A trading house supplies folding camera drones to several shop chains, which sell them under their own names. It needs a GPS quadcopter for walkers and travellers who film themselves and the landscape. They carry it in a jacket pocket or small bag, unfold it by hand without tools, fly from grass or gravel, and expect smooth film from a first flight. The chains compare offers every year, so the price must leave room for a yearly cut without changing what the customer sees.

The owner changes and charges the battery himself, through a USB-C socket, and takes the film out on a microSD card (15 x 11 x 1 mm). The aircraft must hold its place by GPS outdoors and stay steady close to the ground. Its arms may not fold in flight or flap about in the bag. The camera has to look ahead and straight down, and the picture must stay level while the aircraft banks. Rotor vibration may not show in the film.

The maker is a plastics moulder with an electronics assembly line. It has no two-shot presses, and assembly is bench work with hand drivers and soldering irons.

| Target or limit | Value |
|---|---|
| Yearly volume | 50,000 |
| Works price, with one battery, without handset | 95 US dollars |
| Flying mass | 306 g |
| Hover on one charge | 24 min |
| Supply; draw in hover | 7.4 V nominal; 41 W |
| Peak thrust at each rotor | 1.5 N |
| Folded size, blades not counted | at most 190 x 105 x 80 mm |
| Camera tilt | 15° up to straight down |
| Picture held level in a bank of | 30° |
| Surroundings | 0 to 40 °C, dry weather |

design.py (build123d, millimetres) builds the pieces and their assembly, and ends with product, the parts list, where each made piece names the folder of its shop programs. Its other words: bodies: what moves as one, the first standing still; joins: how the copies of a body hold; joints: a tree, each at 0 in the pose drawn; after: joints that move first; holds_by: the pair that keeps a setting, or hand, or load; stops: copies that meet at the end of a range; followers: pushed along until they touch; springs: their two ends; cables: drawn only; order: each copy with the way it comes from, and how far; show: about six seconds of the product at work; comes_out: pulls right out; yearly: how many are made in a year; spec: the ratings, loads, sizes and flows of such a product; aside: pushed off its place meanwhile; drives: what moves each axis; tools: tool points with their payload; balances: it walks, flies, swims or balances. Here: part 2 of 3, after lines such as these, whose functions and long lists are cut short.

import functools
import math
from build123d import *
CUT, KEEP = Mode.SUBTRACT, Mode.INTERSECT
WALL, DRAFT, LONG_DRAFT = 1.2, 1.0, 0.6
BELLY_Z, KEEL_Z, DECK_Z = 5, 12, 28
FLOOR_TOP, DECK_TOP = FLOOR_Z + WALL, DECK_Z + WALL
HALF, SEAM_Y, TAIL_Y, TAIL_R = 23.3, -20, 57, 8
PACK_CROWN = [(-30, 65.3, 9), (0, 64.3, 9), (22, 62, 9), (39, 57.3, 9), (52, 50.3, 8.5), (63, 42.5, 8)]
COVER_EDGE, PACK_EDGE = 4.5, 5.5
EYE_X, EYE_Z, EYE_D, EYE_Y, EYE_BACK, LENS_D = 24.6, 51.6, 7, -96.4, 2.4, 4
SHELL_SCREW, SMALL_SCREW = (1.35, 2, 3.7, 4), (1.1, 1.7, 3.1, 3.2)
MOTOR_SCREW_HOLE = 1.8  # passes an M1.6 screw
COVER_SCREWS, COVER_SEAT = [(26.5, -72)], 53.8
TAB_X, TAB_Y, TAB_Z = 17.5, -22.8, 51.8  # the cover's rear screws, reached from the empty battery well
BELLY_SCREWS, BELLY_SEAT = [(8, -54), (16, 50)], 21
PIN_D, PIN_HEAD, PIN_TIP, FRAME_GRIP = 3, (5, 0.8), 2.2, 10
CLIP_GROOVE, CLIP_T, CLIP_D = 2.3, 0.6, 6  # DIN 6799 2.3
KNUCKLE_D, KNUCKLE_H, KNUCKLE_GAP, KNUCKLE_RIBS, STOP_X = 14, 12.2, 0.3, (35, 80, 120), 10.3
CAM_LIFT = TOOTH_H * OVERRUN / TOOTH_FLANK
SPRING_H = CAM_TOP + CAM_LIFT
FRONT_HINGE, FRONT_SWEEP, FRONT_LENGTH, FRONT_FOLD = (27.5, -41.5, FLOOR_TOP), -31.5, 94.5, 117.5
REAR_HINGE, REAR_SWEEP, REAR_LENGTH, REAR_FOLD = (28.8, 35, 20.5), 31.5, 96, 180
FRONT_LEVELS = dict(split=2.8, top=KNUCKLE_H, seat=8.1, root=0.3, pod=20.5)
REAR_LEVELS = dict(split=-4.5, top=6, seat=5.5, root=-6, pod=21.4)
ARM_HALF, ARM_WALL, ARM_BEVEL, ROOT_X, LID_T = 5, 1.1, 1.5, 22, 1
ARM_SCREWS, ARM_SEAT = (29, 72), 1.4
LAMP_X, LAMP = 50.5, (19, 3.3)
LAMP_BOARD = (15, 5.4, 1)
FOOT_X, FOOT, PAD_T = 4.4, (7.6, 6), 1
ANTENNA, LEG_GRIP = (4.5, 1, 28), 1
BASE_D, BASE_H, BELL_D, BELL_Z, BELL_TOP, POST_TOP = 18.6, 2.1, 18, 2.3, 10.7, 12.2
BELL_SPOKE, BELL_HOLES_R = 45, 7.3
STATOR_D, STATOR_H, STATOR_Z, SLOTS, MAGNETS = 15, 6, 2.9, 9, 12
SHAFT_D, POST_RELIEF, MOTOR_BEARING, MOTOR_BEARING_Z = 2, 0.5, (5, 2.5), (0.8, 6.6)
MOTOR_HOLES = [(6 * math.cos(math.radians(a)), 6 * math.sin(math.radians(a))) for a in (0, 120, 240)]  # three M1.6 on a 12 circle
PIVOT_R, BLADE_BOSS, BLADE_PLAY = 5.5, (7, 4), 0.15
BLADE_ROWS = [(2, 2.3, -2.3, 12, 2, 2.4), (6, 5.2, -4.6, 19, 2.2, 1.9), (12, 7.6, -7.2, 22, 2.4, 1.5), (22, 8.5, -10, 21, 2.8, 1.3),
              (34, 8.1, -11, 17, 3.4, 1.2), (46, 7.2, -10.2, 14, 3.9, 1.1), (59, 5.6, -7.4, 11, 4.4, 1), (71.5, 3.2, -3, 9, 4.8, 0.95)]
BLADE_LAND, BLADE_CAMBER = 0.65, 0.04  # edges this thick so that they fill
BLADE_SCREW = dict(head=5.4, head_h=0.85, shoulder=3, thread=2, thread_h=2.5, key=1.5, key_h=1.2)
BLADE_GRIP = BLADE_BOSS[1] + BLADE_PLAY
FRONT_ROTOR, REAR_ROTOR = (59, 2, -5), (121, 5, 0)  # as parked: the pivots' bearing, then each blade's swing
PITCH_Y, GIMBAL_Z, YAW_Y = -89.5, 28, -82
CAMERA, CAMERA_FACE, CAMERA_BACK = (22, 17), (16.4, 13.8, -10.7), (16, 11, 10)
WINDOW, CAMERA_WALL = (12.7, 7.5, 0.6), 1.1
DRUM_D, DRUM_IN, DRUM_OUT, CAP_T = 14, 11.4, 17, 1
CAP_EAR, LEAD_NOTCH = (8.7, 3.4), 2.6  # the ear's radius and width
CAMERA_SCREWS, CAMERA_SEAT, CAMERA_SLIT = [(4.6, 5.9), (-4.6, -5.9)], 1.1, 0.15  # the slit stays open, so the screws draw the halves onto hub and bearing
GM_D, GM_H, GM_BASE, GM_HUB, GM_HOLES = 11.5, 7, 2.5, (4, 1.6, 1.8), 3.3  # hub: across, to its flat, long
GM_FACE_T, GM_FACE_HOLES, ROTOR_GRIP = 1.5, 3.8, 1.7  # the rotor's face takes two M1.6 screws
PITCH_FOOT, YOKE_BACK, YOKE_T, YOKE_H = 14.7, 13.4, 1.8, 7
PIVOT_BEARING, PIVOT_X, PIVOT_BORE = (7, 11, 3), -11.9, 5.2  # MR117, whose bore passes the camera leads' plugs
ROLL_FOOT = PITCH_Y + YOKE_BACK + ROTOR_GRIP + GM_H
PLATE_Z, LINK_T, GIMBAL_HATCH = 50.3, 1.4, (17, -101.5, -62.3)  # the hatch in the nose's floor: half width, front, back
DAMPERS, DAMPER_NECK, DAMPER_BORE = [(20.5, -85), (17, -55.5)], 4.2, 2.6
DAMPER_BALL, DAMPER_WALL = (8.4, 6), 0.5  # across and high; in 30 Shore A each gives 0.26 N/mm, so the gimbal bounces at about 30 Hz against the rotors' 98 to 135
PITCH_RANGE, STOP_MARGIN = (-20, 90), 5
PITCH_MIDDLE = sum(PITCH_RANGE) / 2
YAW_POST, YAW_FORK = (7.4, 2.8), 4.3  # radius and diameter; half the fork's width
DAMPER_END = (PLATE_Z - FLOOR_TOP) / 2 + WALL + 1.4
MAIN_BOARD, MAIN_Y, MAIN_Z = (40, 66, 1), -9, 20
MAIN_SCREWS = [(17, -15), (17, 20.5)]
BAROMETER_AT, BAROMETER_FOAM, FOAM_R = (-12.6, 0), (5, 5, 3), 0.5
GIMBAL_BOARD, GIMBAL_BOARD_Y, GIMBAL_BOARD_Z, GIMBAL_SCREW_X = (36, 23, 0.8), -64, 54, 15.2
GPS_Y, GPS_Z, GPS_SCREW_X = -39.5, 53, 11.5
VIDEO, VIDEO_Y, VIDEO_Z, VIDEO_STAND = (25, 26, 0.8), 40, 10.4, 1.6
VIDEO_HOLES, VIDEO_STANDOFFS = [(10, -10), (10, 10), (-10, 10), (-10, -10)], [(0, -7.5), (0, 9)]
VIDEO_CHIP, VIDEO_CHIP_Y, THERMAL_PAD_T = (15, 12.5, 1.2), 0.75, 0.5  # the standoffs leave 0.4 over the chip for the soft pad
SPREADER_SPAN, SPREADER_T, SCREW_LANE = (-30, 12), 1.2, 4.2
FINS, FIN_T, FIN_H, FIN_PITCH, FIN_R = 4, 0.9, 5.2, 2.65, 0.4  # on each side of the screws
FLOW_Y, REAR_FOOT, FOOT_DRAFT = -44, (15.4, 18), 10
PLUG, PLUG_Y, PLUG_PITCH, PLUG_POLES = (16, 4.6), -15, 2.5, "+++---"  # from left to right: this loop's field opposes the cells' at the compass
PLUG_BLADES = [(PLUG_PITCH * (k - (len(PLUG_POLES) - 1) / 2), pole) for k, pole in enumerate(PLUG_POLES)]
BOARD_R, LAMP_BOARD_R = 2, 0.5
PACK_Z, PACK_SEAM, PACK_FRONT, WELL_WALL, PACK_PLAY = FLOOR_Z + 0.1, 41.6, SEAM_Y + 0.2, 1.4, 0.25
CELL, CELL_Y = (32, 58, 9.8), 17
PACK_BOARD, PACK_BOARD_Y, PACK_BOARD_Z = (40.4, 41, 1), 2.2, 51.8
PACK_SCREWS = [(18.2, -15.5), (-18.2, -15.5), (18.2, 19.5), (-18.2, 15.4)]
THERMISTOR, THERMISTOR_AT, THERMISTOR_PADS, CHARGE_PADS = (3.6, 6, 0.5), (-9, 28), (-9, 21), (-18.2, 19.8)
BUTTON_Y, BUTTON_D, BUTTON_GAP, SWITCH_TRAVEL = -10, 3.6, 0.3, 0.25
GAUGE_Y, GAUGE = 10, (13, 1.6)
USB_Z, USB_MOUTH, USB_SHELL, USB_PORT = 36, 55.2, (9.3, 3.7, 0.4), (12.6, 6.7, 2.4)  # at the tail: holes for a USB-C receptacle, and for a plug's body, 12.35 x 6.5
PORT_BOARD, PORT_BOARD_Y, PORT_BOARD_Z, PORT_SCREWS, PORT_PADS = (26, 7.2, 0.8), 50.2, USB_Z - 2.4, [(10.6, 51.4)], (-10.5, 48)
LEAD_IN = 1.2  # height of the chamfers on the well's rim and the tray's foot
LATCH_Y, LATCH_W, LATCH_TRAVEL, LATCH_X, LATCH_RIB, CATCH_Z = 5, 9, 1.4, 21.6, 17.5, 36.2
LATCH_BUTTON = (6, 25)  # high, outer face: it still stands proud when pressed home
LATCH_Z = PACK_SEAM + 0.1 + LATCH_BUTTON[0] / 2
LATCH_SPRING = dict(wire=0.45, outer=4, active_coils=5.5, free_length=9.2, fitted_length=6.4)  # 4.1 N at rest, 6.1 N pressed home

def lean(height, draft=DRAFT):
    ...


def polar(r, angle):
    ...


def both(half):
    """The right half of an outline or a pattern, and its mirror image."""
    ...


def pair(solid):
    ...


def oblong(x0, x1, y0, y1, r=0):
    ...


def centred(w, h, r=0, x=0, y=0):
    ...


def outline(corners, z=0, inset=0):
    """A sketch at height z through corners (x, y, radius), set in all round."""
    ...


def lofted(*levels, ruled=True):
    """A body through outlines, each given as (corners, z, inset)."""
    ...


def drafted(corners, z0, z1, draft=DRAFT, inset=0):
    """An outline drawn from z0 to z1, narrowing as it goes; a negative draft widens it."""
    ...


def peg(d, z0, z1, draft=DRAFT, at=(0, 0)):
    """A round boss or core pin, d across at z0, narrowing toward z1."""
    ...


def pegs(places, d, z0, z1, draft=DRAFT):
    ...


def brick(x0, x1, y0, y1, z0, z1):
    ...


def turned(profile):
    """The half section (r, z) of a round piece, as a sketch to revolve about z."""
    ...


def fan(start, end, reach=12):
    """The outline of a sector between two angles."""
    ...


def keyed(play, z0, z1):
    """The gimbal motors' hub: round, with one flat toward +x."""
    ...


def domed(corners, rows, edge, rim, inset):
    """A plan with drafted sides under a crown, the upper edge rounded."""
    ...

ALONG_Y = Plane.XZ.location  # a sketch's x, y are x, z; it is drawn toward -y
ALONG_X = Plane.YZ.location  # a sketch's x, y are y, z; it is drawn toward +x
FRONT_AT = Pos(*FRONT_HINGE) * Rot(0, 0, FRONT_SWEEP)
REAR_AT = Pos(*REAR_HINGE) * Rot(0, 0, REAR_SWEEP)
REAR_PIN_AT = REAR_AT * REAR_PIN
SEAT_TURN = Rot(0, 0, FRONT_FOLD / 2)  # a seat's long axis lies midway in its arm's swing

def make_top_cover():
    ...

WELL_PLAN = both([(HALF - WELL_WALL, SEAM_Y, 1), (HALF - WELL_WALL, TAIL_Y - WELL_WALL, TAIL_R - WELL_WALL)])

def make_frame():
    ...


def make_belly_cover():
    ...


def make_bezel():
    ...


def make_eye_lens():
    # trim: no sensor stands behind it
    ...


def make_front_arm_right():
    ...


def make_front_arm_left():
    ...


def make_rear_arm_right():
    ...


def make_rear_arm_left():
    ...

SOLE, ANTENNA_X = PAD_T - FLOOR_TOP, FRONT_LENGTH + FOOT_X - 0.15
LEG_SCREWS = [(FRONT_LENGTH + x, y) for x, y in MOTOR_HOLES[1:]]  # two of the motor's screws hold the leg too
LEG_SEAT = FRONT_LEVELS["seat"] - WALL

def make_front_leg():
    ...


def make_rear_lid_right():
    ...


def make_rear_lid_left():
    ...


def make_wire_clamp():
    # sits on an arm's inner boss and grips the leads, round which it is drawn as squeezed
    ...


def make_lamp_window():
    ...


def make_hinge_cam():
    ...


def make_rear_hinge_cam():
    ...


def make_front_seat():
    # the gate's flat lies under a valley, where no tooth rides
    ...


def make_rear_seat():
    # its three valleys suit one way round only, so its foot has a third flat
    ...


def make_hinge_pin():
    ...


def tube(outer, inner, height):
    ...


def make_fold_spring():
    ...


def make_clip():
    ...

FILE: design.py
# ---------------------------------------------------------------- rotors

def make_motor_base():
    bore, width = MOTOR_BEARING
    low, high = MOTOR_BEARING_Z
    with BuildPart() as base:
        revolve(turned([(bore / 2, 0), (BASE_D / 2, 0), (BASE_D / 2, BASE_H), (3.2, BASE_H), (3.2, high + width), (bore / 2, high + width),
                        (bore / 2, high), (2, high), (2, low + width), (bore / 2, low + width)]), Axis.Z)
        add(pegs(MOTOR_HOLES, 1.6, 0, BASE_H, 0), mode=CUT)
        with BuildSketch(), PolarLocations(6.6, 3, 60):
            SlotOverall(4, 2.4, rotation=90)
        extrude(amount=BASE_H, mode=CUT)
    return base.part


def make_motor_stator():
    with BuildPart() as stator:
        with BuildSketch(Plane.XY.offset(STATOR_Z)):
            Circle(STATOR_D / 2)
            Circle(STATOR_D / 2 - 0.6, mode=CUT)
            with PolarLocations(STATOR_D / 2, SLOTS, 180 / SLOTS):
                Rectangle(2, 1, mode=CUT)
            with PolarLocations(5.5, SLOTS):
                Rectangle(3.2, 1.2)
            Circle(4.1)
            Circle(3.2, mode=CUT)
        extrude(amount=STATOR_H)
        with BuildSketch(Plane.XY.offset(STATOR_Z - 0.5)), PolarLocations(5.45, SLOTS):  # windings
            Trapezoid(3.3, 2.3, 80, rotation=90)
        extrude(amount=STATOR_H + 1)
    return stator.part


def make_motor_bell():
    cap, inner = BELL_TOP - 1, BELL_D / 2 - 0.5
    posts = [(PIVOT_R, 0), (-PIVOT_R, 0)]
    low, high = MOTOR_BEARING_Z[0], MOTOR_BEARING_Z[1] + MOTOR_BEARING[1]
    with BuildPart() as bell:
        revolve(turned([(0, 0.1), (1.7, 0.1), (1.7, low - 0.05), (SHAFT_D / 2 - 0.01, low - 0.05), (SHAFT_D / 2 - 0.01, high + 0.05), (1.5, high + 0.05), (1.5, cap),
                        (inner, cap), (inner, BELL_Z), (BELL_D / 2, BELL_Z), (BELL_D / 2, BELL_TOP - 0.5), (BELL_D / 2 - 0.5, BELL_TOP),
                        (SHAFT_D / 2, BELL_TOP), (SHAFT_D / 2, POST_TOP + 1.5), (0, POST_TOP + 1.5)]), Axis.Z)
        with BuildSketch(Plane.XY.offset(STATOR_Z)):  # magnets
            Circle(inner + 0.1)
            Circle(STATOR_D / 2 + 0.2, mode=CUT)
            with PolarLocations(inner, MAGNETS):
                Rectangle(3, 0.8, mode=CUT)
        extrude(amount=STATOR_H)
        with BuildSketch(Plane.XY.offset(cap)):  # cooling windows, and a pair of small holes in each broad spoke
            Circle(7.5)
            Circle(3.4, mode=CUT)
            Rectangle(BELL_D, 5.2, mode=CUT)
            Rectangle(BELL_D, 7, rotation=BELL_SPOKE, mode=CUT)
            with Locations(*(polar(BELL_HOLES_R, BELL_SPOKE + side + turn) for side in (0, 180) for turn in (-17, 17))):
                Circle(0.5)
        extrude(amount=1, mode=CUT)
        add(pegs(posts, 4.6, BELL_TOP, POST_TOP, 0))
        add(pegs(posts, BLADE_SCREW["thread"], POST_TOP, cap, 0), mode=CUT)
        add(pegs(posts, BLADE_SCREW["thread"] + 0.2, POST_TOP, POST_TOP - POST_RELIEF, 0), mode=CUT)
    return bell.part


def make_motor_bearing():
    return tube(MOTOR_BEARING[0], SHAFT_D + 0.02, MOTOR_BEARING[1])


def camber_line(row):
    """Leading edge, middle and trailing edge of a blade's section."""
    x, lead, trail, angle, z, _ = row
    rise = math.tan(math.radians(angle))
    middle = (lead + trail) / 2
    return Vector(x, lead, z + lead * rise), Vector(x, middle, z + middle * rise + BLADE_CAMBER * (lead - trail)), Vector(x, trail, z + trail * rise)


def blade_section(row):
    lead, middle, trail = camber_line(row)
    land, thick = Vector(0, 0, BLADE_LAND / 2), Vector(0, 0, row[5] / 2)
    return Face(Wire([Edge.make_spline([lead + land, middle + thick, trail + land], parameters=[0, 0.5, 1]), Edge.make_line(trail + land, trail - land),
                      Edge.make_spline([trail - land, middle - thick, lead - land], parameters=[0, 0.5, 1]), Edge.make_line(lead - land, lead + land)]))


@functools.cache
def make_blade_ccw():
    d, height = BLADE_BOSS
    with BuildPart() as blade:
        loft([blade_section(row) for row in BLADE_ROWS])
        add([peg(d, height / 2, height), peg(d, height / 2, 0)])
        add(peg(BLADE_SCREW["shoulder"] + 0.2, 0, height, 0), mode=CUT)
    return blade.part


def make_blade_cw():
    return mirror(make_blade_ccw(), Plane.XZ)


def blade_screw_profile(thread):
    s = BLADE_SCREW
    top, tip = BLADE_GRIP + s["head_h"], -s["thread_h"]
    return [(0, top), (s["head"] / 2 - 0.3, top), (s["head"] / 2, top - 0.3), (s["head"] / 2, BLADE_GRIP), (s["shoulder"] / 2, BLADE_GRIP),
            (s["shoulder"] / 2, 0), (thread / 2, 0), (thread / 2, tip + 0.2), (thread / 2 - 0.15, tip), (0, tip)]


def make_blade_screw():
    s = BLADE_SCREW
    with BuildPart() as screw:
        revolve(turned(blade_screw_profile(s["thread"])), Axis.Z)
        with BuildSketch(Plane.XY.offset(BLADE_GRIP + s["head_h"])):
            RegularPolygon(s["key"] / 2, 6, major_radius=False)
        extrude(amount=-s["key_h"], mode=CUT)
    return screw.part


# ---------------------------------------------------------------- gimbal

GM_SCREWS, GM_FACE_SCREWS = ([(0, r), (0, -r)] for r in (GM_HOLES, GM_FACE_HOLES))
GM_UNDER = GM_H - GM_FACE_T


def make_gimbal_stator():
    with BuildPart() as stator:
        revolve(turned([(0, 0), (GM_D / 2, 0), (GM_D / 2, GM_BASE), (4.4, GM_BASE), (4.4, GM_UNDER - 0.4), (1.02, GM_UNDER - 0.4), (1.02, 1), (0, 1)]), Axis.Z)
        add(pegs(GM_SCREWS, 1.6, 0, GM_BASE + 0.2, 0), mode=CUT)
    return stator.part


def make_gimbal_rotor():
    with BuildPart() as rotor:
        revolve(turned([(0, 1.05), (1, 1.05), (1, GM_UNDER - 0.35), (1.5, GM_UNDER - 0.35), (1.5, GM_UNDER), (4.8, GM_UNDER), (4.8, GM_BASE + 0.2),
                        (GM_D / 2, GM_BASE + 0.2), (GM_D / 2, GM_H - 0.3), (GM_D / 2 - 0.3, GM_H), (0, GM_H)]), Axis.Z)
        add(keyed(0, GM_H, GM_H + GM_HUB[2]))
        add(pegs(GM_FACE_SCREWS, 1.6, GM_H, GM_UNDER, 0), mode=CUT)
    return rotor.part


def rotor_seat(reach=1):
    """Where a link is screwed to a rotor: a flat seat, the hole that the hub centres in, and two screw holes."""
    return peg(GM_D + 0.9, GM_H - reach, GM_H, 0).fuse(keyed(0.12, GM_H - 1, GM_H + 3), *pegs(GM_FACE_SCREWS, MOTOR_SCREW_HOLE, GM_H - 1, GM_H + 3, 0))


# Each motor's foot, in the product for yaw and roll, from the head's centre for pitch; its z runs from the foot to the hub
YAW_MOTOR = Pos(0, YAW_Y, PLATE_Z) * Rot(180, 0, 0) * Rot(0, 0, 90)
ROLL_MOTOR = Pos(0, ROLL_FOOT, GIMBAL_Z) * ALONG_Y * Rot(0, 0, 90)
HEAD_AT = Pos(0, PITCH_Y, GIMBAL_Z)
PITCH_FOOT_AT = Pos(PITCH_FOOT, 0, 0) * Rot(0, -90, 0) * Rot(0, 0, 90)
LINK_TOP = PLATE_Z - GM_H


def make_gimbal_plate():
    (fx, fy), (rx, ry) = DAMPERS
    screws = both([(GIMBAL_SCREW_X, GIMBAL_BOARD_Y)])
    with BuildPart() as plate:
        extrude(outline(both([(fx + 4, fy - 4, 3.5), (fx + 4, fy + 4, 3), (rx + 1.5, fy + 10, 3), (rx + 1.5, ry - 6, 3), (rx + 3.5, ry - 3, 2), (rx + 3.5, ry + 3.5, 3)]), PLATE_Z), WALL, (0, 0, 1))
        add(pegs(screws, SMALL_SCREW[3], GIMBAL_BOARD_Z, PLATE_Z + 1, -DRAFT))
        post = (0, YAW_Y - YAW_POST[0])  # stands in the yaw link's fork
        add([peg(YAW_POST[1] + 1.6, PLATE_Z, PLATE_Z + WALL, at=post), peg(YAW_POST[1], PLATE_Z, LINK_TOP - 1.1, 2, post)])
        add([drafted(centred(30, 1.1, y=fy - 3), PLATE_Z + 1, PLATE_Z + 2.8), *pair(drafted(oblong(11.5, 12.6, fy - 3, ry), PLATE_Z + 1, PLATE_Z + 2.4))])
        with BuildSketch(Plane.XY.offset(PLATE_Z)):
            with Locations(*both(DAMPERS)):
                Circle(DAMPER_NECK / 2)
            with Locations(*both([(GM_HOLES, YAW_Y)])):
                Circle(0.9)
            with Locations((0, -65.5)):
                RectangleRounded(19, 19, 3)
            with Locations(*screws):
                Circle(SMALL_SCREW[0] / 2)
        extrude(amount=6, mode=CUT)
    return plate.part


def damper_hollow(reach=0):
    """The room inside a damper's ball, and the bore through its necks."""
    with BuildPart() as hollow:
        with BuildSketch(Plane.XZ):
            Ellipse(*(size / 2 - DAMPER_WALL for size in DAMPER_BALL))
            with Locations((0, reach / 2)):
                Rectangle(DAMPER_BORE, 2 * DAMPER_END + reach)
            split(bisect_by=Plane.YZ)
        revolve(axis=Axis.Z)
    return hollow.part


def make_damper():
    # a thin hollow ball between two collars
    span, neck = (PLATE_Z - FLOOR_TOP) / 2, DAMPER_NECK / 2
    collar = neck + 0.9
    half = [(neck, span - 0.7), (collar, span - 0.7), (collar, span), (neck, span), (neck, span + WALL), (collar - 0.2, span + WALL),
            (collar - 0.2, span + WALL + 0.5), (neck - 0.2, DAMPER_END), (0, DAMPER_END)]
    with BuildPart() as damper:
        with BuildSketch(Plane.XZ):
            Ellipse(*(size / 2 for size in DAMPER_BALL))
            split(bisect_by=Plane.YZ)
            add(outline([(r, -z) for r, z in reversed(half)] + half))
        revolve(axis=Axis.Z)
        add(damper_hollow(), mode=CUT)
    return damper.part


def make_yaw_link():
    # its fork stops the unpowered yaw at 25 degrees, and its underside the roll
    back, front = ROLL_FOOT + LINK_T, YAW_Y - YAW_POST[0] - 0.4
    top, under = LINK_TOP + 0.35, LINK_TOP - ROTOR_GRIP
    with BuildPart() as link:
        add(ALONG_Y * drafted(oblong(-6, 6, GIMBAL_Z - 6, top)[2:] + [(-6, GIMBAL_Z - 6, 5.9), (6, GIMBAL_Z - 6, 5.9)], -back, -ROLL_FOOT, 0))
        add(ALONG_Y * lofted((oblong(-6, 6, under - 0.15, top), -ROLL_FOOT), (oblong(-5.7, 5.7, under + 0.03, top - 0.2), -YAW_Y + 3), (oblong(-5.6, 5.6, under + 0.4, top - 0.26), -front)))
        add(ALONG_Y * drafted(oblong(-YAW_FORK, YAW_FORK, under - 1, top + 1), -YAW_Y + 5.3, -front + 1, -DRAFT), mode=CUT)
        add(ALONG_Y * lofted((oblong(-0.7, 0.7, GIMBAL_Z + 7, under + 0.5), -ROLL_FOOT), (oblong(-0.55, 0.55, under - 0.3, under + 0.4), -ROLL_FOOT + 7)))
        add(YAW_MOTOR * rotor_seat(), mode=CUT)
        add([ROLL_MOTOR * hole for hole in pegs(GM_SCREWS, MOTOR_SCREW_HOLE, 0, -LINK_T, 0)], mode=CUT)
    return link.part


def lead_notch(z0, z1):
    """Leads leave a drum upward and to the rear; z runs along the pitch axis."""
    return Rot(0, 0, PITCH_MIDDLE) * brick(0, DRUM_D / 2 + 0.5, -LEAD_NOTCH / 2, LEAD_NOTCH / 2, z0, z1)


def yoke_bores():
    """The right drum's bore with its notch for the leads, and the pilot of its cap's screw."""
    bore = peg(DRUM_D - 1.88, DRUM_IN - 1, DRUM_OUT, 0).fuse(lead_notch(DRUM_IN + 1.9, DRUM_OUT))
    return [ALONG_X * bore, ALONG_X * peg(SMALL_SCREW[0], DRUM_OUT, DRUM_IN + 0.9, 0, (CAP_EAR[0], 0))]


def cap_ear(z0, z1):
    reach, width = CAP_EAR
    return drafted([(DRUM_D / 2 - 0.8, -width / 2), (reach + width / 2, -width / 2, 1.6), (reach + width / 2, width / 2, 1.6), (DRUM_D / 2 - 0.8, width / 2)], z0, z1, 0)


def make_roll_yoke():
    back = YOKE_BACK + YOKE_T
    plan = both([(DRUM_IN, YOKE_BACK, 0.8), (DRUM_IN, 5), (DRUM_IN + 1.7, 5), (DRUM_IN + 1.7, back, 2.6)])
    with BuildPart() as yoke:
        add([drafted(plan, 0, YOKE_H / 2), drafted(plan, 0, -YOKE_H / 2)])
        add(pair(ALONG_X * peg(DRUM_D, DRUM_IN, DRUM_OUT - CAP_T, 0)))
        add(pair(ALONG_X * cap_ear(DRUM_IN + 1, DRUM_OUT - CAP_T)))
        add([drafted(centred(2 * DRUM_IN, 20), 0, way * 8, -DRAFT) for way in (1, -1)], mode=CUT)
        add([side for bore in yoke_bores() for side in pair(bore)], mode=CUT)
        add(HEAD_AT.inverse() * ROLL_MOTOR * rotor_seat(), mode=CUT)
    return yoke.part


CAP_DEPTH = DRUM_OUT - PITCH_FOOT
CAP_PROFILE = [(0, 0), (DRUM_D / 2, 0, 0.8), (DRUM_D / 2, CAP_T), (DRUM_D / 2 - 1, CAP_T), (DRUM_D / 2 - 1, CAP_DEPTH - 0.3), (DRUM_D / 2 - 1.3, CAP_DEPTH)]


def drum_cap(inside):
    """A cap centres in its drum, and is screwed on by an ear. The ear is."""
    with BuildPart() as cap:
        revolve(turned(CAP_PROFILE + inside), Axis.Z)
        add(cap_ear(0, CAP_T))
        add(peg(SMALL_SCREW[1], 0, CAP_T, 0, (CAP_EAR[0], 0)), mode=CUT)
    return cap.part


def cap_counterbores():
    return pegs(GM_SCREWS, 3.5, 0, CAP_DEPTH - 1, 0)


def make_motor_cap():
    with BuildPart() as cap:
        add(drum_cap([(0, CAP_DEPTH)]))
        add(cap_counterbores() + pegs(GM_SCREWS, MOTOR_SCREW_HOLE, 0, CAP_DEPTH, 0), mode=CUT)
    return cap.part


def make_pivot_cap():
    # the hollow spigot is slit, so the camera's leads are laid in from the side; its finger stops the pitch on the camera's back
    bore, _, width = PIVOT_BEARING
    shoulder, r = DRUM_OUT + PIVOT_X, bore / 2 + 0.02
    end, finger = shoulder + width, 90 - (PITCH_RANGE[1] - PITCH_RANGE[0]) / 2 - STOP_MARGIN
    with BuildPart() as cap:
        add(drum_cap([(5, CAP_DEPTH), (5, CAP_T), (4, CAP_T), (3.95, shoulder), (r, shoulder), (r, end - 0.2), (r - 0.1, end), (0, end)]))
        add(peg(bore - 0.16, end, end + 1.2, 0) & drafted(fan(PITCH_MIDDLE + 180 - finger, PITCH_MIDDLE + 180 + finger), end, end + 1.2, 0))
        add(peg(PIVOT_BORE - 0.2, CAP_T, end + 1.2, -LONG_DRAFT), mode=CUT)
        add(Rot(0, 0, PITCH_MIDDLE) * drafted(oblong(0, DRUM_D, -LEAD_NOTCH / 2, LEAD_NOTCH / 2), CAP_T, end + 1.2, -LONG_DRAFT), mode=CUT)
    return cap.part


def camera_body(end, wall=0):
    """Half of the camera, from the seam to its face, toward -y, or to its back, toward +y."""
    w, h, y = end
    way = -math.copysign(1, y)
    return ALONG_Y * lofted((centred(*CAMERA, 3.5), -way * wall, wall), (centred(*CAMERA, 3.5), way * 6.3, wall + 0.2), (centred(w, h, 3), -y - way * wall, wall * 0.6))


def camera_seats(stop):
    """The halves clamp the pitch motor's hub on the right and the bearing's outer ring on the left."""
    _, outer, width = PIVOT_BEARING
    inside = PIVOT_X + width
    bearing = peg(outer, PIVOT_X, inside, 0).fuse(peg(outer - 1.6, inside, inside + 0.3, 0), peg(PIVOT_BORE if stop else outer - 1.6, inside, inside + 2, 0))
    return [PITCH_FOOT_AT * peg(GM_D + 0.4, 0, GM_H, 0), PITCH_FOOT_AT * keyed(0, GM_H, GM_H + 3), ALONG_X * bearing]


def camera_screw_pegs(d, y0, y1, draft):
    return [ALONG_Y * peg(d, -y0, -y1, draft, at) for at in CAMERA_SCREWS]


def camera_shell(end, boss):
    way = -math.copysign(1, end[2])
    rib = PITCH_FOOT - GM_H
    with BuildPart() as shell:
        add(camera_body(end))
        add(camera_body(end, CAMERA_WALL), mode=CUT)
        with BuildPart():
            add(ALONG_Y * drafted(oblong(rib - GM_HUB[2] + 0.2, rib - 0.1, -9, 9), 0, way * 11, -LONG_DRAFT))
            add(ALONG_Y * drafted(oblong(-11, PIVOT_X + PIVOT_BEARING[2] + 1.4, -9, 9), 0, way * 11, -LONG_DRAFT))
            add(camera_screw_pegs(boss, 0, -way * 11, -LONG_DRAFT))
            add(camera_body(end, 0.5), mode=KEEP)
        add(camera_seats(end is CAMERA_BACK), mode=CUT)
    return shell.part


def make_camera_front():
    shell, face = camera_shell(CAMERA_FACE, SMALL_SCREW[3] - 0.3), -CAMERA_FACE[2]
    with BuildPart() as front:
        add(shell)
        split(bisect_by=Plane.XZ.offset(CAMERA_SLIT))
        add(ALONG_Y * peg(9.2, face - 0.9, face - 3.6))
        add(ALONG_Y * drafted(centred(WINDOW[0] + 2, WINDOW[1] + 2, 2.5), face - 0.9, face - 1.6, 0))
        add([ALONG_Y * peg(7.12, face - 1.6, face - 4, 0), *camera_screw_pegs(SMALL_SCREW[0] + 0.04, 0, -6, LONG_DRAFT)], mode=CUT)
        with BuildSketch(Plane.XZ.offset(face)):
            RectangleRounded(WINDOW[0] + 0.2, WINDOW[1] + 0.2, 2)
        extrude(amount=-WINDOW[2], mode=CUT)
        with BuildSketch(Plane.XZ.offset(face)):
            Circle(2.9)
        extrude(amount=-2, mode=CUT)
    return front.part


def camera_counterbores():
    return camera_screw_pegs(SMALL_SCREW[2], CAMERA_SEAT, 11, -LONG_DRAFT)


def make_camera_back():
    shell = camera_shell(CAMERA_BACK, SMALL_SCREW[2] + 1.9)
    inside = CAMERA[1] / 2 - CAMERA_WALL
    with BuildPart() as back:
        add(shell)
        for way in (1, -1):  # tongues that enter the front shell
            add(ALONG_Y * drafted(centred(5, 1.3, 0, -way * 2, way * (inside - 0.45)), 0, -7.3, -LONG_DRAFT))
            add(ALONG_Y * drafted(centred(5, 1, 0, -way * 2, way * (inside - 0.6)), 0, 1.2))
        add(camera_counterbores() + camera_screw_pegs(SMALL_SCREW[1], 0, CAMERA_SEAT, 0), mode=CUT)
    return back.part


def make_camera_window():
    with BuildPart() as glass:
        with BuildSketch():
            RectangleRounded(*WINDOW[:2], 2)
        extrude(amount=WINDOW[2])
    return glass.part


def make_camera_module():
    with BuildPart() as module:
        revolve(turned([(0, -0.6), (2.2, -0.6), (2.6, 0), (3.5, 0), (3.5, -5), (0, -5)]), Axis.Z)
        add([brick(-4.25, 4.25, -4.25, 4.25, -8.6, -5), brick(-2, 2, -3, 3, -10.6, -8.6)])
    return module.part


def make_pivot_inner():
    return tube(PIVOT_BEARING[0] + 1.6, PIVOT_BEARING[0], PIVOT_BEARING[2])


def make_pivot_outer():
    return tube(PIVOT_BEARING[1], PIVOT_BEARING[0] + 1.64, PIVOT_BEARING[2])


# ---------------------------------------------------------------- battery

@functools.cache
def pack_body(inset=0):
    run_on = both([(HALF + 0.1, -28, 7), (HALF + 0.1, TAIL_Y, TAIL_R)])
    room = drafted(oblong(-50, 50, PACK_FRONT + inset, 70), PACK_SEAM - inset, 70, LONG_DRAFT)
    return (domed(run_on, PACK_CROWN, PACK_EDGE, PACK_SEAM, inset) & room).solid()


PARTS_Z = PACK_BOARD_Z + PACK_BOARD[2]
BUTTON_Z, GAUGE_Z = PARTS_Z + 1.4, PARTS_Z + 1


def pack_ports(reach=1):
    """Holes for the button and the gauge on the right.."""
    return [ALONG_X * peg(BUTTON_D + 0.3, HALF - 2.2, HALF + reach, 0, (BUTTON_Y, BUTTON_Z)),
            ALONG_X * drafted(centred(GAUGE[0] + 0.2, GAUGE[1] + 0.15, 0.6, GAUGE_Y, GAUGE_Z), HALF - 2.2, HALF + reach, 0)]


def latch_notch():
    return drafted(centred(6, LATCH_W + 0.6, x=HALF, y=LATCH_Y), PACK_SEAM - 1, PACK_SEAM + LATCH_BUTTON[0] + 0.3, LONG_DRAFT)


def make_pack_shell():
    with BuildPart() as shell:
        add(pack_body())
        add(pack_body(WALL), mode=CUT)
        with BuildPart():
            add(pair(drafted(oblong(PLUG[0] / 2 - 0.2, PLUG[0] / 2 + 0.7, PACK_FRONT, PLUG_Y + PLUG[1] / 2), PARTS_Z, 68, -LONG_DRAFT)))  # back the board against the blades' push
            add(drafted(centred(28, 1, y=32), DECK_TOP + WALL + 2 * CELL[2] + 1.5, 68, -LONG_DRAFT))  # keeps the cells down, with room to swell
            add(pack_body(WALL / 2), mode=KEEP)
        add(pack_ports(), mode=CUT)
        add(pair(latch_notch()), mode=CUT)
    return shell.part


def tray_room(wall):
    return drafted(WELL_PLAN, DECK_TOP + wall, PACK_SEAM + 2, -LONG_DRAFT, PACK_PLAY + wall)


def latch_slot():
    """The way of a latch's leg, which lies flat on its inner side when pressed home."""
    return drafted(oblong(LATCH_X - WALL - LATCH_TRAVEL, LATCH_X + 0.02, LATCH_Y - LATCH_W / 2 - 0.15, LATCH_Y + LATCH_W / 2 + 0.15), CATCH_Z - 3.4, PACK_SEAM + 3, 0)


def latch_box():
    """A channel tied to the tray's wall and floor: it seats the spring, guides and stops the latch, and keeps the finger's force off the cells."""
    low, top, half = CATCH_Z - 3.4, LATCH_Z + LATCH_BUTTON[0] / 2 + 1, LATCH_W / 2
    stop = LATCH_X - WALL - LATCH_TRAVEL
    with BuildPart() as box:
        add(drafted(oblong(LATCH_RIB - 1.05, LATCH_X - 0.2, -half - 1.3, half + 1.3), top, DECK_TOP + WALL - 0.1, -LONG_DRAFT))
        pocket = oblong(LATCH_RIB, HALF, -half + 1.1, half - 1.1)
        add(drafted(pocket, LATCH_Z, DECK_TOP, LONG_DRAFT) + drafted(pocket, LATCH_Z, top + 1, -LONG_DRAFT), mode=CUT)
        add(drafted(oblong(stop, HALF, -half - 0.15, half + 0.15), low, top + 1, -LONG_DRAFT), mode=CUT)
    return Pos(0, LATCH_Y) * box.part


def charge_port(reach=1):
    return ALONG_Y * drafted(centred(*USB_SHELL, y=USB_Z), -USB_MOUTH + 1.6, -USB_MOUTH - reach, 0)


def make_pack_tray():
    floor, flange = DECK_TOP + WALL, both([(HALF + 0.1, PACK_FRONT), (HALF + 0.1, TAIL_Y, TAIL_R)])
    pilot, _, _, boss = SMALL_SCREW
    window = centred(PLUG[0] - 1.4, PLUG[1] - 1.2, y=PLUG_Y)
    with BuildPart() as tray:
        add(lofted((WELL_PLAN, DECK_TOP, PACK_PLAY + 0.9), (WELL_PLAN, DECK_TOP + LEAD_IN, PACK_PLAY - lean(LEAD_IN, LONG_DRAFT)),
                   (WELL_PLAN, PACK_Z, PACK_PLAY - lean(PACK_Z - DECK_TOP, LONG_DRAFT))))
        extrude(outline(flange, PACK_Z), PACK_SEAM - PACK_Z, (0, 0, 1))
        add(drafted(flange, PACK_SEAM, PACK_SEAM + 1, DRAFT, WALL + 0.04) - brick(-30, 30, -30, SEAM_Y + 3, 0, 60))  # tongue for the weld
        add(tray_room(WALL), mode=CUT)
        add(pair(latch_slot()), mode=CUT)
        add(pair(latch_box()))
        # the boards' posts, the tall ones tied to the wall
        add(pegs(PACK_SCREWS, boss - 0.3, PACK_BOARD_Z, floor - 0.1, -LONG_DRAFT) + pegs(both(PORT_SCREWS), boss, PORT_BOARD_Z, floor - 0.1, -DRAFT))
        add([drafted(centred(2, 1, x=x + math.copysign(1.8, x), y=y), PACK_SEAM, floor - 0.1, -LONG_DRAFT) for x, y in PACK_SCREWS])
        add(pegs(PACK_SCREWS, pilot, PACK_BOARD_Z, PACK_BOARD_Z - 4, 0) + pegs(both(PORT_SCREWS), pilot, PORT_BOARD_Z, floor - 0.5, 0), mode=CUT)
        # ribs that box the cells in, and cheeks for the socket
        add(pair(drafted(centred(4, 1.1, x=CELL[0] / 2 - 0.6, y=CELL_Y + CELL[1] / 2 + 0.8), floor - 0.1, floor + 8, LONG_DRAFT)))
        add(pair(drafted(centred(5.5, 1.1, x=PLUG[0] / 2 + 3.3, y=CELL_Y - CELL[1] / 2 - 0.8), floor - 0.1, floor + 3.5, LONG_DRAFT)))
        add(pair(drafted(oblong(PLUG[0] / 2 + 0.05, PLUG[0] / 2 + 1.2, PLUG_Y - 2.3, PLUG_Y + 2.3), floor - 0.1, floor + 6, LONG_DRAFT)))
        add(pair(brick(LATCH_X, HALF, LATCH_Y - LATCH_W / 2 - 0.15, LATCH_Y + LATCH_W / 2 + 0.15, CATCH_Z - 3.4, PACK_Z)), mode=CUT)
        add(pair(brick(LATCH_X, HALF, LATCH_Y - LATCH_W / 2 - 0.15, LATCH_Y + LATCH_W / 2 + 0.15, PACK_SEAM, PACK_SEAM + 2)), mode=CUT)
        add([lofted((window, DECK_TOP, -0.7), (window, floor - 0.5, 0), (window, floor, 0)), charge_port()], mode=CUT)
    return tray.part


def latch_bore():
    return peg(LATCH_SPRING["outer"] + 0.2, LATCH_RIB + LATCH_SPRING["fitted_length"] - LATCH_X, -4, -LONG_DRAFT)


def make_latch():
    high, face = LATCH_BUTTON
    catch = CATCH_Z - 0.25 - LATCH_Z
    with BuildPart() as latch:
        extrude(outline(oblong(-LATCH_W / 2, LATCH_W / 2, catch - 2.9, high / 2 + 1.2, 0.6)), WALL, (0, 0, -1))
        add(drafted(centred(LATCH_W, high, 1.2), 0, face - LATCH_X))
        add(drafted(oblong(-3, 3, high / 2 - 0.3, high / 2 + 1.1), 0, 0.45, 0))  # bears on the shell
        add(ALONG_X * drafted([(catch, 0), (catch, 1.3), (catch - 0.6, 1.3), (catch - 2.6, 0)], -3, 3, 0))  # barb with its lead-in
        add(peg(LATCH_SPRING["outer"] + 2.2, -WALL, -WALL - 1.2))
        add(latch_bore(), mode=CUT)
    return latch.part


def make_latch_spring():
    return tube(LATCH_SPRING["outer"], LATCH_SPRING["outer"] - 2 * LATCH_SPRING["wire"], LATCH_SPRING["fitted_length"])


SHELL_INSIDE = HALF + 0.1 - WALL - lean(BUTTON_Z + 2.6 - PACK_SEAM)


def make_power_button():
    with BuildPart() as button:
        revolve(turned([(0, -1), (BUTTON_D / 2 + 0.6, -1), (BUTTON_D / 2 + 0.6, 0), (BUTTON_D / 2, 0), (BUTTON_D / 2, 1.7, 0.4), (0, 1.7)]), Axis.Z)
    return button.part


def make_light_guide():
    with BuildPart() as guide:
        extrude(outline(centred(GAUGE[0] + 2, GAUGE[1] + 0.3, 0.4)), 1, (0, 0, -1))
        extrude(outline(centred(*GAUGE, 0.6)), WALL + 0.05, (0, 0, 1))
    return guide.part


def make_cell():
    with BuildPart() as cell:
        Box(*CELL, align=(Align.CENTER, Align.CENTER, Align.MIN))
        fillet(cell.edges().filter_by(Axis.Y), 2)
    return cell.part


def plug_blades(*levels):
    """The row of blades, through levels (z, inset)."""
    return [lofted(*((centred(0.6, 2.6, x=x), z, inset) for z, inset in levels)) for x, _ in PLUG_BLADES]


def make_battery_plug():
    tip = DECK_TOP + 6.5 - MAIN_Z
    with BuildPart() as plug:
        Box(*PLUG, DECK_TOP - 0.2 - MAIN_Z, align=(Align.CENTER, Align.CENTER, Align.MIN))
        add(plug_blades((1, 0), (tip - 0.8, 0), (tip, 0.2)))
    return plug.part


def make_battery_socket():
    with BuildPart() as socket:
        Box(*PLUG, PACK_BOARD_Z - CELL_Z, align=(Align.CENTER, Align.CENTER, Align.MIN))
        add(plug_blades((0, -0.5), (0.8, -0.02), (6, -0.02)), mode=CUT)
    return socket.part

def make_thermistor():
    with BuildPart() as thermistor:
        Box(*THERMISTOR, align=(Align.CENTER, Align.CENTER, Align.MIN))
    return thermistor.part


def make_tact_switch():
    with BuildPart() as switch:
        add(brick(-3.5, -0.8, -2.3, 2.3, 0, 2.3))
        add(brick(-1.6 - SWITCH_TRAVEL, 0, -0.93, 0.93, 0.67, 2.03), mode=CUT)
    return switch.part


def make_switch_plunger():
    with BuildPart() as plunger:
        add(brick(-1.6, 0, -0.9, 0.9, 0.7, 2))
    return plunger.part


# ---------------------------------------------------------------- boards and modules

def board(size, holes=(), hole=0, r=BOARD_R):
    with BuildPart() as bare:
        with BuildSketch():
            RectangleRounded(*size[:2], r)
            for at in holes:
                with Locations(at):
                    Circle(hole / 2, mode=CUT)
        extrude(amount=size[2])
    return bare.part


MAIN_HOLES = [(x, y - MAIN_Y) for x, y in both(MAIN_SCREWS)]
GIMBAL_HOLES = both([(GIMBAL_SCREW_X, 0)])
PACK_HOLES = [(x, y - PACK_BOARD_Y) for x, y in PACK_SCREWS]
PORT_HOLES = [(x, y - PORT_BOARD_Y) for x, y in both(PORT_SCREWS)]


def make_main_board():
    return board(MAIN_BOARD, MAIN_HOLES, SHELL_SCREW[1])


def make_barometer_foam():
    # open-cell, glued by its rim; the barometer sinks into it, out of the draught and daylight of the belly's vents
    with BuildPart() as foam:
        with BuildSketch():
            RectangleRounded(*BAROMETER_FOAM[:2], FOAM_R)
        extrude(amount=BAROMETER_FOAM[2])
    return foam.part


def make_gimbal_board():
    return board(GIMBAL_BOARD, GIMBAL_HOLES, SMALL_SCREW[1])


def make_pack_board():
    return board(PACK_BOARD, PACK_HOLES, SMALL_SCREW[1])


def make_port_board():
    return board(PORT_BOARD, PORT_HOLES, SMALL_SCREW[1], LAMP_BOARD_R)


def make_lamp_board():
    return board(LAMP_BOARD, r=LAMP_BOARD_R)


def spreader_section():
    """The extrusion's outline (x, z, radius): a base with fins that hang on both sides of the screws."""
    tip, half = -SPREADER_T - FIN_H, []
    for k in range(FINS):
        x = SCREW_LANE / 2 + k * FIN_PITCH
        half += [(x, -SPREADER_T, FIN_R), (x, tip, FIN_R), (x + FIN_T, tip, FIN_R), (x + FIN_T, -SPREADER_T if k < FINS - 1 else 0, FIN_R)]
    return both(half)


def make_heat_spreader():
    front, back = SPREADER_SPAN
    with BuildPart() as spreader:
        extrude(Plane.XZ.offset(-back) * outline(spreader_section()), back - front, (0, -1, 0))
        add(pegs(VIDEO_STANDOFFS, MOTOR_SCREW_HOLE, 0, -SPREADER_T, 0), mode=CUT)
    return spreader.part


def make_thermal_pad():
    # drawn as sold: the chip sinks into it
    with BuildPart() as pad:
        Box(*VIDEO_CHIP[:2], THERMAL_PAD_T, align=(Align.CENTER, Align.CENTER, Align.MIN))
    return pad.part


def make_video_module():
    # chip, standoffs and the leads' sockets face the belly; the card's socket lies on top
    width, length, thick = VIDEO
    top = VIDEO_STAND + thick
    with BuildPart() as module:
        add(drafted(centred(*VIDEO_CHIP[:2], y=VIDEO_CHIP_Y), VIDEO_STAND - VIDEO_CHIP[2], VIDEO_STAND, 0))
        add([*pegs(VIDEO_STANDOFFS, 3.2, 0, VIDEO_STAND, 0), brick(-8, 8, -length / 2, -length / 2 + 3, 0.2, VIDEO_STAND)])
        add(drafted(centred(width, length, 1.5), VIDEO_STAND, top, 0))
        add(brick(-6.5, 6.5, -1, length / 2, top, top + 1.5))
        add(pegs(VIDEO_HOLES, SMALL_SCREW[1], 0, top, 0) + pegs(VIDEO_STANDOFFS, 1.6, 0, top, 0), mode=CUT)
        add(brick(-5.55, 5.55, 0, length / 2, top + 0.15, top + 1.2), mode=CUT)  # microSD, 11 x 15 x 1, with 1.5 of overtravel to eject it
    return module.part


def make_gps_module():
    with BuildPart() as module:
        add(drafted(centred(27.5, 22, 2), 0, 0.8, 0))
        add([brick(-7, 7, -2, 9, -2.4, 0), brick(-4, 4, -7, -3, -2.9, 0)])
        add(pegs(both([(GPS_SCREW_X, 0)]), SHELL_SCREW[1], 0, 1, 0), mode=CUT)
    return module.part


def make_gps_patch():
    with BuildPart() as patch:
        add(drafted(centred(18, 18, 1.5), 0, 4, 0))
        add([drafted(centred(14, 14), 4, 4.1, 0), peg(2, 4, 4.6, 0, (0, 1.5))])
    return patch.part


def make_flow_camera():
    with BuildPart() as camera:
        add([brick(-5.05, 5.05, -5.05, 5.05, 0, 4), peg(5, 0, -0.9, 0), brick(-3, 3, 1, 5, 4, 6)])
    return camera.part


def make_antenna():
    with BuildPart() as antenna:
        Box(*ANTENNA, align=(Align.CENTER, Align.CENTER, Align.MIN))
    return antenna.part


def pan_screw(d, length, head, high, point):
    """A cross-recessed pan head screw; its origin is the middle of the face that bears."""
    with BuildPart() as screw:
        revolve(turned([(0, high), (head * 0.33, high), (head / 2, high * 0.5), (head / 2, 0), (d / 2, 0), (d / 2, point - length), (max(d / 2 - point, 0.15), -length), (0, -length)]), Axis.Z)
        with BuildSketch(Plane.XY.offset(high)):
            Rectangle(d, d / 4)
            Rectangle(d / 4, d)
        extrude(amount=-high * 0.6, mode=CUT)
    return screw.part


def make_shell_screw():
    return pan_screw(1.7, 5, 3.2, 1.4, 1.35)


def make_small_screw():
    return pan_screw(1.4, 4, 2.7, 1.15, 1.1)


def make_long_screw():
    return pan_screw(1.4, 6, 2.7, 1.15, 1.1)


def make_motor_screw():
    return pan_screw(1.6, 3, 3.2, 1.3, 0.2)


def make_leg_screw():
    return pan_screw(1.6, 4, 3.2, 1.3, 0.2)


def make_foot_pad():
    with BuildPart() as pad:
        add(peg(5, 0, -PAD_T, 21))
    return pad.part


# ---------------------------------------------------------------- places

def other(place):
    """The same place on the left side."""
    plane = Plane(place)
    origin, x, z = (Vector(-v.X, v.Y, v.Z) for v in (plane.origin, plane.x_dir, plane.z_dir))
    return Plane(origin, x, z).location


def spot(place, x=0, y=0, z=0):
    return [round(v, 3) for v in (place * Pos(x, y, z)).position]


def way(place, x=0, y=0, z=1):
    return [round(v, 5) for v in (place * Pos(x, y, z)).position - place.position]


FLIP = Rot(180, 0, 0)
CORNERS = ["front right", "front left", "rear right", "rear left"]
ARMS = [FRONT_AT, other(FRONT_AT), REAR_AT, other(REAR_AT)]
HINGES = [FRONT_AT, other(FRONT_AT), REAR_PIN_AT, other(REAR_PIN_AT)]
SEATS = [side for at in (FRONT_AT * SEAT_TURN, REAR_PIN_AT * Rot(0, 0, -REAR_FOLD / 2)) for side in (at, other(at))]
PINS = [at * Pos(0, 0, -FRAME_GRIP) * FLIP for at in HINGES[:2]] + [at * Pos(0, 0, KNUCKLE_H) for at in HINGES[2:]]
CLIPS = [HINGES[0] * Pos(0, 0, KNUCKLE_H), HINGES[1] * Pos(0, 0, KNUCKLE_H),
         *(at * Pos(0, 0, -FRAME_GRIP - CLIP_T) * Rot(0, 0, turn) for at, turn in zip(HINGES[2:], (90, -90)))]
LEVELS = [FRONT_LEVELS] * 2 + [REAR_LEVELS] * 2
LENGTHS = [FRONT_LENGTH] * 2 + [REAR_LENGTH] * 2
HANDS, LAMP_SIDES = [1, -1, 1, -1], [-1, 1, 1, -1]
LIDS = [at * Pos(0, 0, levels["split"]) for at, levels in zip(ARMS, LEVELS)]
LAMPS = [at * Pos(LAMP_X, 0, 0) * Rot(0, 0, 90 + 90 * side) * ALONG_Y for at, side in zip(LIDS, LAMP_SIDES)]
CLAMPS = [at * Pos(ARM_SCREWS[0], 0, levels["top"] - ARM_WALL) * Rot(0, 0, 90 + 90 * side) for at, levels, side in zip(ARMS, LEVELS, LAMP_SIDES)]
OWN_SCREWS = [MOTOR_HOLES[:1]] * 2 + [MOTOR_HOLES] * 2
MOTORS = [at * Pos(length, 0, levels["seat"]) for at, length, levels in zip(ARMS, LENGTHS, LEVELS)]
SPINS = [-1, 1, 1, -1]  # seen from above: diagonal rotors turn alike
PARKED = [FRONT_ROTOR] * 2 + [REAR_ROTOR] * 2
BELL_TURNS = [hand * (parked[0] - sweep) for hand, parked, sweep in zip(HANDS, PARKED, [FRONT_SWEEP] * 2 + [REAR_SWEEP] * 2)]
BELLS = [at * Rot(0, 0, turn) for at, turn in zip(MOTORS, BELL_TURNS)]
PIVOTS = [at * Rot(0, 0, turn) * Pos(PIVOT_R, 0, POST_TOP) for at in BELLS for turn in (0, 180)]
SWINGS = [hand * swing for hand, parked in zip(HANDS, PARKED) for swing in parked[1:]]
BLADES = [at * Rot(0, 0, swing) for at, swing in zip(PIVOTS, SWINGS)]
PITCH_MOTOR = HEAD_AT * PITCH_FOOT_AT
GIMBAL_MOTORS = [YAW_MOTOR, ROLL_MOTOR, PITCH_MOTOR]
GIMBAL_GRIPS = [WALL, LINK_T, 1]
CAPS = [PITCH_MOTOR * Pos(0, 0, -CAP_DEPTH), HEAD_AT * Pos(-DRUM_OUT, 0, 0) * ALONG_X]
LATCHES = [Pos(0, LATCH_Y, LATCH_Z) * Rot(0, 0, turn) * Pos(LATCH_X, 0, 0) * ALONG_X for turn in (0, 180)]
MAIN_AT = Pos(0, MAIN_Y, MAIN_Z) * Rot(0, 180, 0)  # parts and sockets face the belly
VIDEO_AT = Pos(0, VIDEO_Y, VIDEO_Z)
CELL_Z = DECK_TOP + WALL
SWITCH_AT = Pos(SHELL_INSIDE - 1 - BUTTON_GAP, BUTTON_Y, PARTS_Z)
ANTENNAS = [at * Pos(ANTENNA_X, 0, SOLE + WALL) for at in ARMS[:2]]
FEET = [at * Pos(FRONT_LENGTH + FOOT_X, 0, PAD_T - FLOOR_TOP) for at in ARMS[:2]] + [Pos(*at, PAD_T) for at in both([REAR_FOOT])]

if __name__ == "__main__":
    leg, clamp, leg_screw, front_seat, rear_seat = make_front_leg(), make_wire_clamp(), make_leg_screw(), make_front_seat(), make_rear_seat()
    cam, rear_cam, pin, clip, spring = make_hinge_cam(), make_rear_hinge_cam(), make_hinge_pin(), make_clip(), make_fold_spring()
    base, stator, bell, bearing = make_motor_base(), make_motor_stator(), make_motor_bell(), make_motor_bearing()
    blade_cw, blade_ccw, blade_screw = make_blade_cw(), make_blade_ccw(), make_blade_screw()
    lens, window, lamp, pad, damper, antenna = make_eye_lens(), make_lamp_window(), make_lamp_board(), make_foot_pad(), make_damper(), make_antenna()
    gimbal_stator, gimbal_rotor, cell, latch, latch_spring = make_gimbal_stator(), make_gimbal_rotor(), make_cell(), make_latch(), make_latch_spring()
    shell_screw, small_screw, long_screw, motor_screw = make_shell_screw(), make_small_screw(), make_long_screw(), make_motor_screw()
    assembly = Compound(children=[
        Location() * make_frame(),  # Frame-1
        Location() * make_top_cover(),  # Top cover-1
        Location() * make_belly_cover(),  # Belly cover-1
        Location() * make_bezel(),  # Nose bezel-1
        *[Pos(x, EYE_Y, EYE_Z) * ALONG_Y * lens for x in (EYE_X, -EYE_X)],  # Eye lens
        ARMS[0] * make_front_arm_right(),  # Front arm right-1
        ARMS[1] * make_front_arm_left(),  # Front arm left-1
        ARMS[2] * make_rear_arm_right(),  # Rear arm right-1
        ARMS[3] * make_rear_arm_left(),  # Rear arm left-1
        *[at * leg for at in ARMS[:2]],  # Front leg
        ARMS[2] * make_rear_lid_right(),  # Rear arm cover right-1
        ARMS[3] * make_rear_lid_left(),  # Rear arm cover left-1
        *[at * Pos(0, 0, ARM_HALF - ARM_WALL - 0.08) * window for at in LAMPS],  # Lamp window
        *[at * Pos(0, LAMP_BOARD[1] / 2, -LAMP_BOARD[2] / 2) * lamp for at in LAMPS],  # Lamp board
        *[at * pad for at in FEET],  # Foot pad
        *[at * antenna for at in ANTENNAS],  # Antenna
        *[at * clamp for at in CLAMPS],  # Wire clamp
        *[at * front_seat for at in SEATS[:2]],  # Cam seat
        *[at * rear_seat for at in SEATS[2:]],  # Rear cam seat
        *[at * Pos(0, 0, CAM_LIFT) * cam for at in HINGES[:2]],  # Hinge cam
        *[at * Pos(0, 0, CAM_LIFT) * rear_cam for at in HINGES[2:]],  # Rear hinge cam
        *[at * Pos(0, 0, SPRING_H) * spring for at in HINGES],  # Fold spring
        *[at * pin for at in PINS],  # Hinge pin
        *[at * clip for at in CLIPS],  # Hinge clip
        *[at * base for at in MOTORS],  # Motor base
        *[at * stator for at in MOTORS],  # Motor stator
        *[at * bell for at in BELLS],  # Motor bell
        *[at * Pos(0, 0, z) * bearing for at in MOTORS for z in MOTOR_BEARING_Z],  # Motor bearing
        *[BLADES[k] * blade_cw for k in (0, 1, 6, 7)],  # Blade CW
        *[BLADES[k] * blade_ccw for k in (2, 3, 4, 5)],  # Blade CCW
        *[at * blade_screw for at in PIVOTS],  # Blade screw
        Location() * make_gimbal_plate(),  # Gimbal plate-1
        *[Pos(*at, (FLOOR_TOP + PLATE_Z) / 2) * damper for at in both(DAMPERS)],  # Damper
        *[at * gimbal_stator for at in GIMBAL_MOTORS],  # Gimbal stator
        *[at * gimbal_rotor for at in GIMBAL_MOTORS],  # Gimbal rotor
        Location() * make_yaw_link(),  # Yaw link-1
        HEAD_AT * make_roll_yoke(),  # Roll yoke-1
        CAPS[0] * make_motor_cap(),  # Motor cap-1
        CAPS[1] * make_pivot_cap(),  # Pivot cap-1
        HEAD_AT * Pos(PIVOT_X, 0, 0) * ALONG_X * make_pivot_inner(),  # Pivot bearing inner-1
        HEAD_AT * Pos(PIVOT_X, 0, 0) * ALONG_X * make_pivot_outer(),  # Pivot bearing outer-1
        HEAD_AT * make_camera_front(),  # Camera front-1
        HEAD_AT * make_camera_back(),  # Camera back-1
        HEAD_AT * Pos(0, CAMERA_FACE[2] + WINDOW[2], 0) * ALONG_Y * make_camera_window(),  # Camera window-1
        HEAD_AT * Pos(0, CAMERA_FACE[2] + 1.6, 0) * ALONG_Y * make_camera_module(),  # Camera module-1
        MAIN_AT * make_main_board(),  # Main board-1
        Pos(0, PLUG_Y, MAIN_Z) * make_battery_plug(),  # Battery plug-1
        Pos(*BAROMETER_AT, MAIN_Z - MAIN_BOARD[2]) * FLIP * make_barometer_foam(),  # Barometer foam-1
        Pos(0, GIMBAL_BOARD_Y, GIMBAL_BOARD_Z) * make_gimbal_board(),  # Gimbal board-1
        Pos(0, GPS_Y, GPS_Z) * make_gps_module(),  # GPS module-1
        Pos(0, GPS_Y, GPS_Z + 0.8) * make_gps_patch(),  # GPS patch-1
        VIDEO_AT * make_heat_spreader(),  # Heat spreader-1
        VIDEO_AT * Pos(0, VIDEO_CHIP_Y, 0) * make_thermal_pad(),  # Thermal pad-1
        VIDEO_AT * make_video_module(),  # Video module-1
        Pos(0, FLOW_Y, BELLY_Z + WALL) * make_flow_camera(),  # Flow camera-1
        Location() * make_pack_tray(),  # Battery tray-1
        Location() * make_pack_shell(),  # Battery shell-1
        *[Pos(0, CELL_Y, CELL_Z + k * CELL[2]) * cell for k in range(2)],  # Cell
        Pos(0, PACK_BOARD_Y, PACK_BOARD_Z) * make_pack_board(),  # Battery board-1
        Pos(0, PLUG_Y, CELL_Z) * make_battery_socket(),  # Battery socket-1
        Pos(0, PORT_BOARD_Y, PORT_BOARD_Z) * make_port_board(),  # Port board-1
        Pos(*THERMISTOR_AT, CELL_Z + 2 * CELL[2]) * make_thermistor(),  # Thermistor-1
        SWITCH_AT * make_tact_switch(),  # Power switch-1
        SWITCH_AT * make_switch_plunger(),  # Switch plunger-1
        Pos(SHELL_INSIDE, BUTTON_Y, BUTTON_Z) * ALONG_X * make_power_button(),  # Power button-1
        Pos(SHELL_INSIDE, GAUGE_Y, GAUGE_Z) * ALONG_X * make_light_guide(),  # Light guide-1
        *[at * latch for at in LATCHES],  # Battery latch
        *[at * Pos(0, 0, LATCH_RIB - LATCH_X) * latch_spring for at in LATCHES],  # Latch spring
        *[at * Pos(*hole, -WALL) * FLIP * motor_screw for at, holes in zip(MOTORS, OWN_SCREWS) for hole in holes],  # Motor screw
        *[at * Pos(*hole, -grip) * FLIP * motor_screw for at, grip in zip(GIMBAL_MOTORS, GIMBAL_GRIPS) for hole in GM_SCREWS],  # Motor screw
        *[at * Pos(*hole, GM_H + ROTOR_GRIP) * motor_screw for at in GIMBAL_MOTORS[:2] for hole in GM_FACE_SCREWS],  # Motor screw
        *[VIDEO_AT * Pos(*at, -SPREADER_T) * FLIP * motor_screw for at in VIDEO_STANDOFFS],  # Motor screw
        *[at * Pos(*hole, LEG_SEAT - LEG_GRIP) * FLIP * leg_screw for at in ARMS[:2] for hole in LEG_SCREWS],  # Leg screw
        *[Pos(*at, COVER_SEAT - WALL) * FLIP * shell_screw for at in both(COVER_SCREWS)],  # Shell screw
        *[Pos(x, TAB_Y + 0.03, TAB_Z) * Rot(-90, 0, 0) * shell_screw for x in (TAB_X, -TAB_X)],  # Shell screw
        *[Pos(*at, BELLY_SEAT - WALL) * FLIP * shell_screw for at in both(BELLY_SCREWS)],  # Shell screw
        *[Pos(*at, MAIN_Z - MAIN_BOARD[2]) * FLIP * shell_screw for at in both(MAIN_SCREWS)],  # Shell screw
        *[Pos(x, GPS_Y, GPS_Z + 0.8) * shell_screw for x in (GPS_SCREW_X, -GPS_SCREW_X)],  # Shell screw
        *[at * Pos(x, 0, ARM_SEAT - 1) * FLIP * small_screw for at in LIDS for x in ARM_SCREWS],  # Small screw
        *[Pos(x, GIMBAL_BOARD_Y, GIMBAL_BOARD_Z + GIMBAL_BOARD[2]) * small_screw for x, _ in GIMBAL_HOLES],  # Small screw
        *[Pos(*at, PARTS_Z) * small_screw for at in PACK_SCREWS],  # Small screw
        *[Pos(*at, PORT_BOARD_Z + PORT_BOARD[2]) * small_screw for at in both(PORT_SCREWS)],  # Small screw
        *[at * Pos(CAP_EAR[0], 0, 0) * FLIP * small_screw for at in CAPS],  # Small screw
        *[HEAD_AT * ALONG_Y * Pos(*at, -CAMERA_SEAT) * FLIP * small_screw for at in CAMERA_SCREWS],  # Small screw
        *[VIDEO_AT * Pos(*at, VIDEO_STAND) * FLIP * long_screw for at in VIDEO_HOLES],  # Long screw
    ])


# ---------------------------------------------------------------- product

def copies(name, first, last=None):
    return [f"{name}-{k}" for k in range(first, (last or first) + 1)]


def nth(name, k, each):
    """The copies that belong to the k-th of several like places."""
    return copies(name, k * each + 1, (k + 1) * each)


def made(folder, material, finish, **more):
    return {"folder": folder, "material": material, "finish": finish, **more}


def bought(name, material, finish, grams, **more):
    return {"bought": name, "material": material, "finish": finish, "grams": grams, **more}


def tapped(places, d, pitch, z0, z1):
    return [{"male": False, "d": d, "pitch": pitch, "from": [*at, z0], "to": [*at, z1]} for at in places]


def put(what, come=None, travel=20):
    what = what if isinstance(what, list) else [what]
    return {"put": what, "from": come, "travel": travel} if come else {"put": what}


GREY, BLACK, CHARCOAL = "#96979d plastic", "#232426 plastic", "#474849 plastic"
UP, DOWN, AHEAD, ASTERN, RIGHT, LEFT = [0, 0, 1], [0, 0, -1], [0, -1, 0], [0, 1, 0], [1, 0, 0], [-1, 0, 0]
ROTOR_MOTOR = "1506 brushless outrunner motor 7.4 V 24 W 1700 rpm/V"
GIMBAL_MOTOR = "1105 brushless gimbal motor 7.4 V 1 W with two ball bearings and Hall angle sensors"
GPS = "GPS and compass module 5 V 0.2 W with 18 mm ceramic patch"
SWITCH = "side-push tact switch 4.6 x 3.5, 12 V 50 mA"
ARM_NAMES = ["Front arm right-1", "Front arm left-1", "Rear arm right-1", "Rear arm left-1"]
LID_NAMES = ["Front leg-1", "Front leg-2", "Rear arm cover right-1", "Rear arm cover left-1"]
SEAT_NAMES = copies("Cam seat", 1, 2) + copies("Rear cam seat", 1, 2)
CAM_NAMES = copies("Hinge cam", 1, 2) + copies("Rear hinge cam", 1, 2)
MOTOR_SCREW_NAMES = [copies("Motor screw", *span) for span in ((1, 1), (2, 2), (3, 5), (6, 8))]
YAW_SCREWS, ROLL_SCREWS, PITCH_SCREWS, LINK_SCREWS, YOKE_SCREWS, SPREADER_SCREWS = (copies("Motor screw", first, first + 1) for first in range(9, 21, 2))
BOARD_SCREWS, PORT_BOARD_SCREWS, CAP_SCREWS, CASE_SCREWS = (copies("Small screw", *span) for span in ((11, 14), (15, 16), (17, 18), (19, 20)))
BLADE_NAMES = copies("Blade CW", 1, 2) + copies("Blade CCW", 1, 4) + copies("Blade CW", 3, 4)
BLADE_JOINTS = [f"{corner} blade {end}" for corner in CORNERS for end in "ab"]
BLADE_FOLD = (-127, 124)  # from straight, to where a blade meets its twin
FOLDS = [FRONT_FOLD] * 2 + [REAR_FOLD] * 2
FOLD_AXES = [UP, DOWN, way(HINGES[2], z=-1), way(HINGES[3])]
STOWED = {f"{corner} rotor": -turn * spin for corner, turn, spin in zip(CORNERS, BELL_TURNS, SPINS)}  # blades along the arm
CAMERA_PARTS = ["Camera front-1", "Camera back-1", "Camera window-1", "Camera module-1", "Pivot bearing outer-1", "Gimbal rotor-3", *CASE_SCREWS]
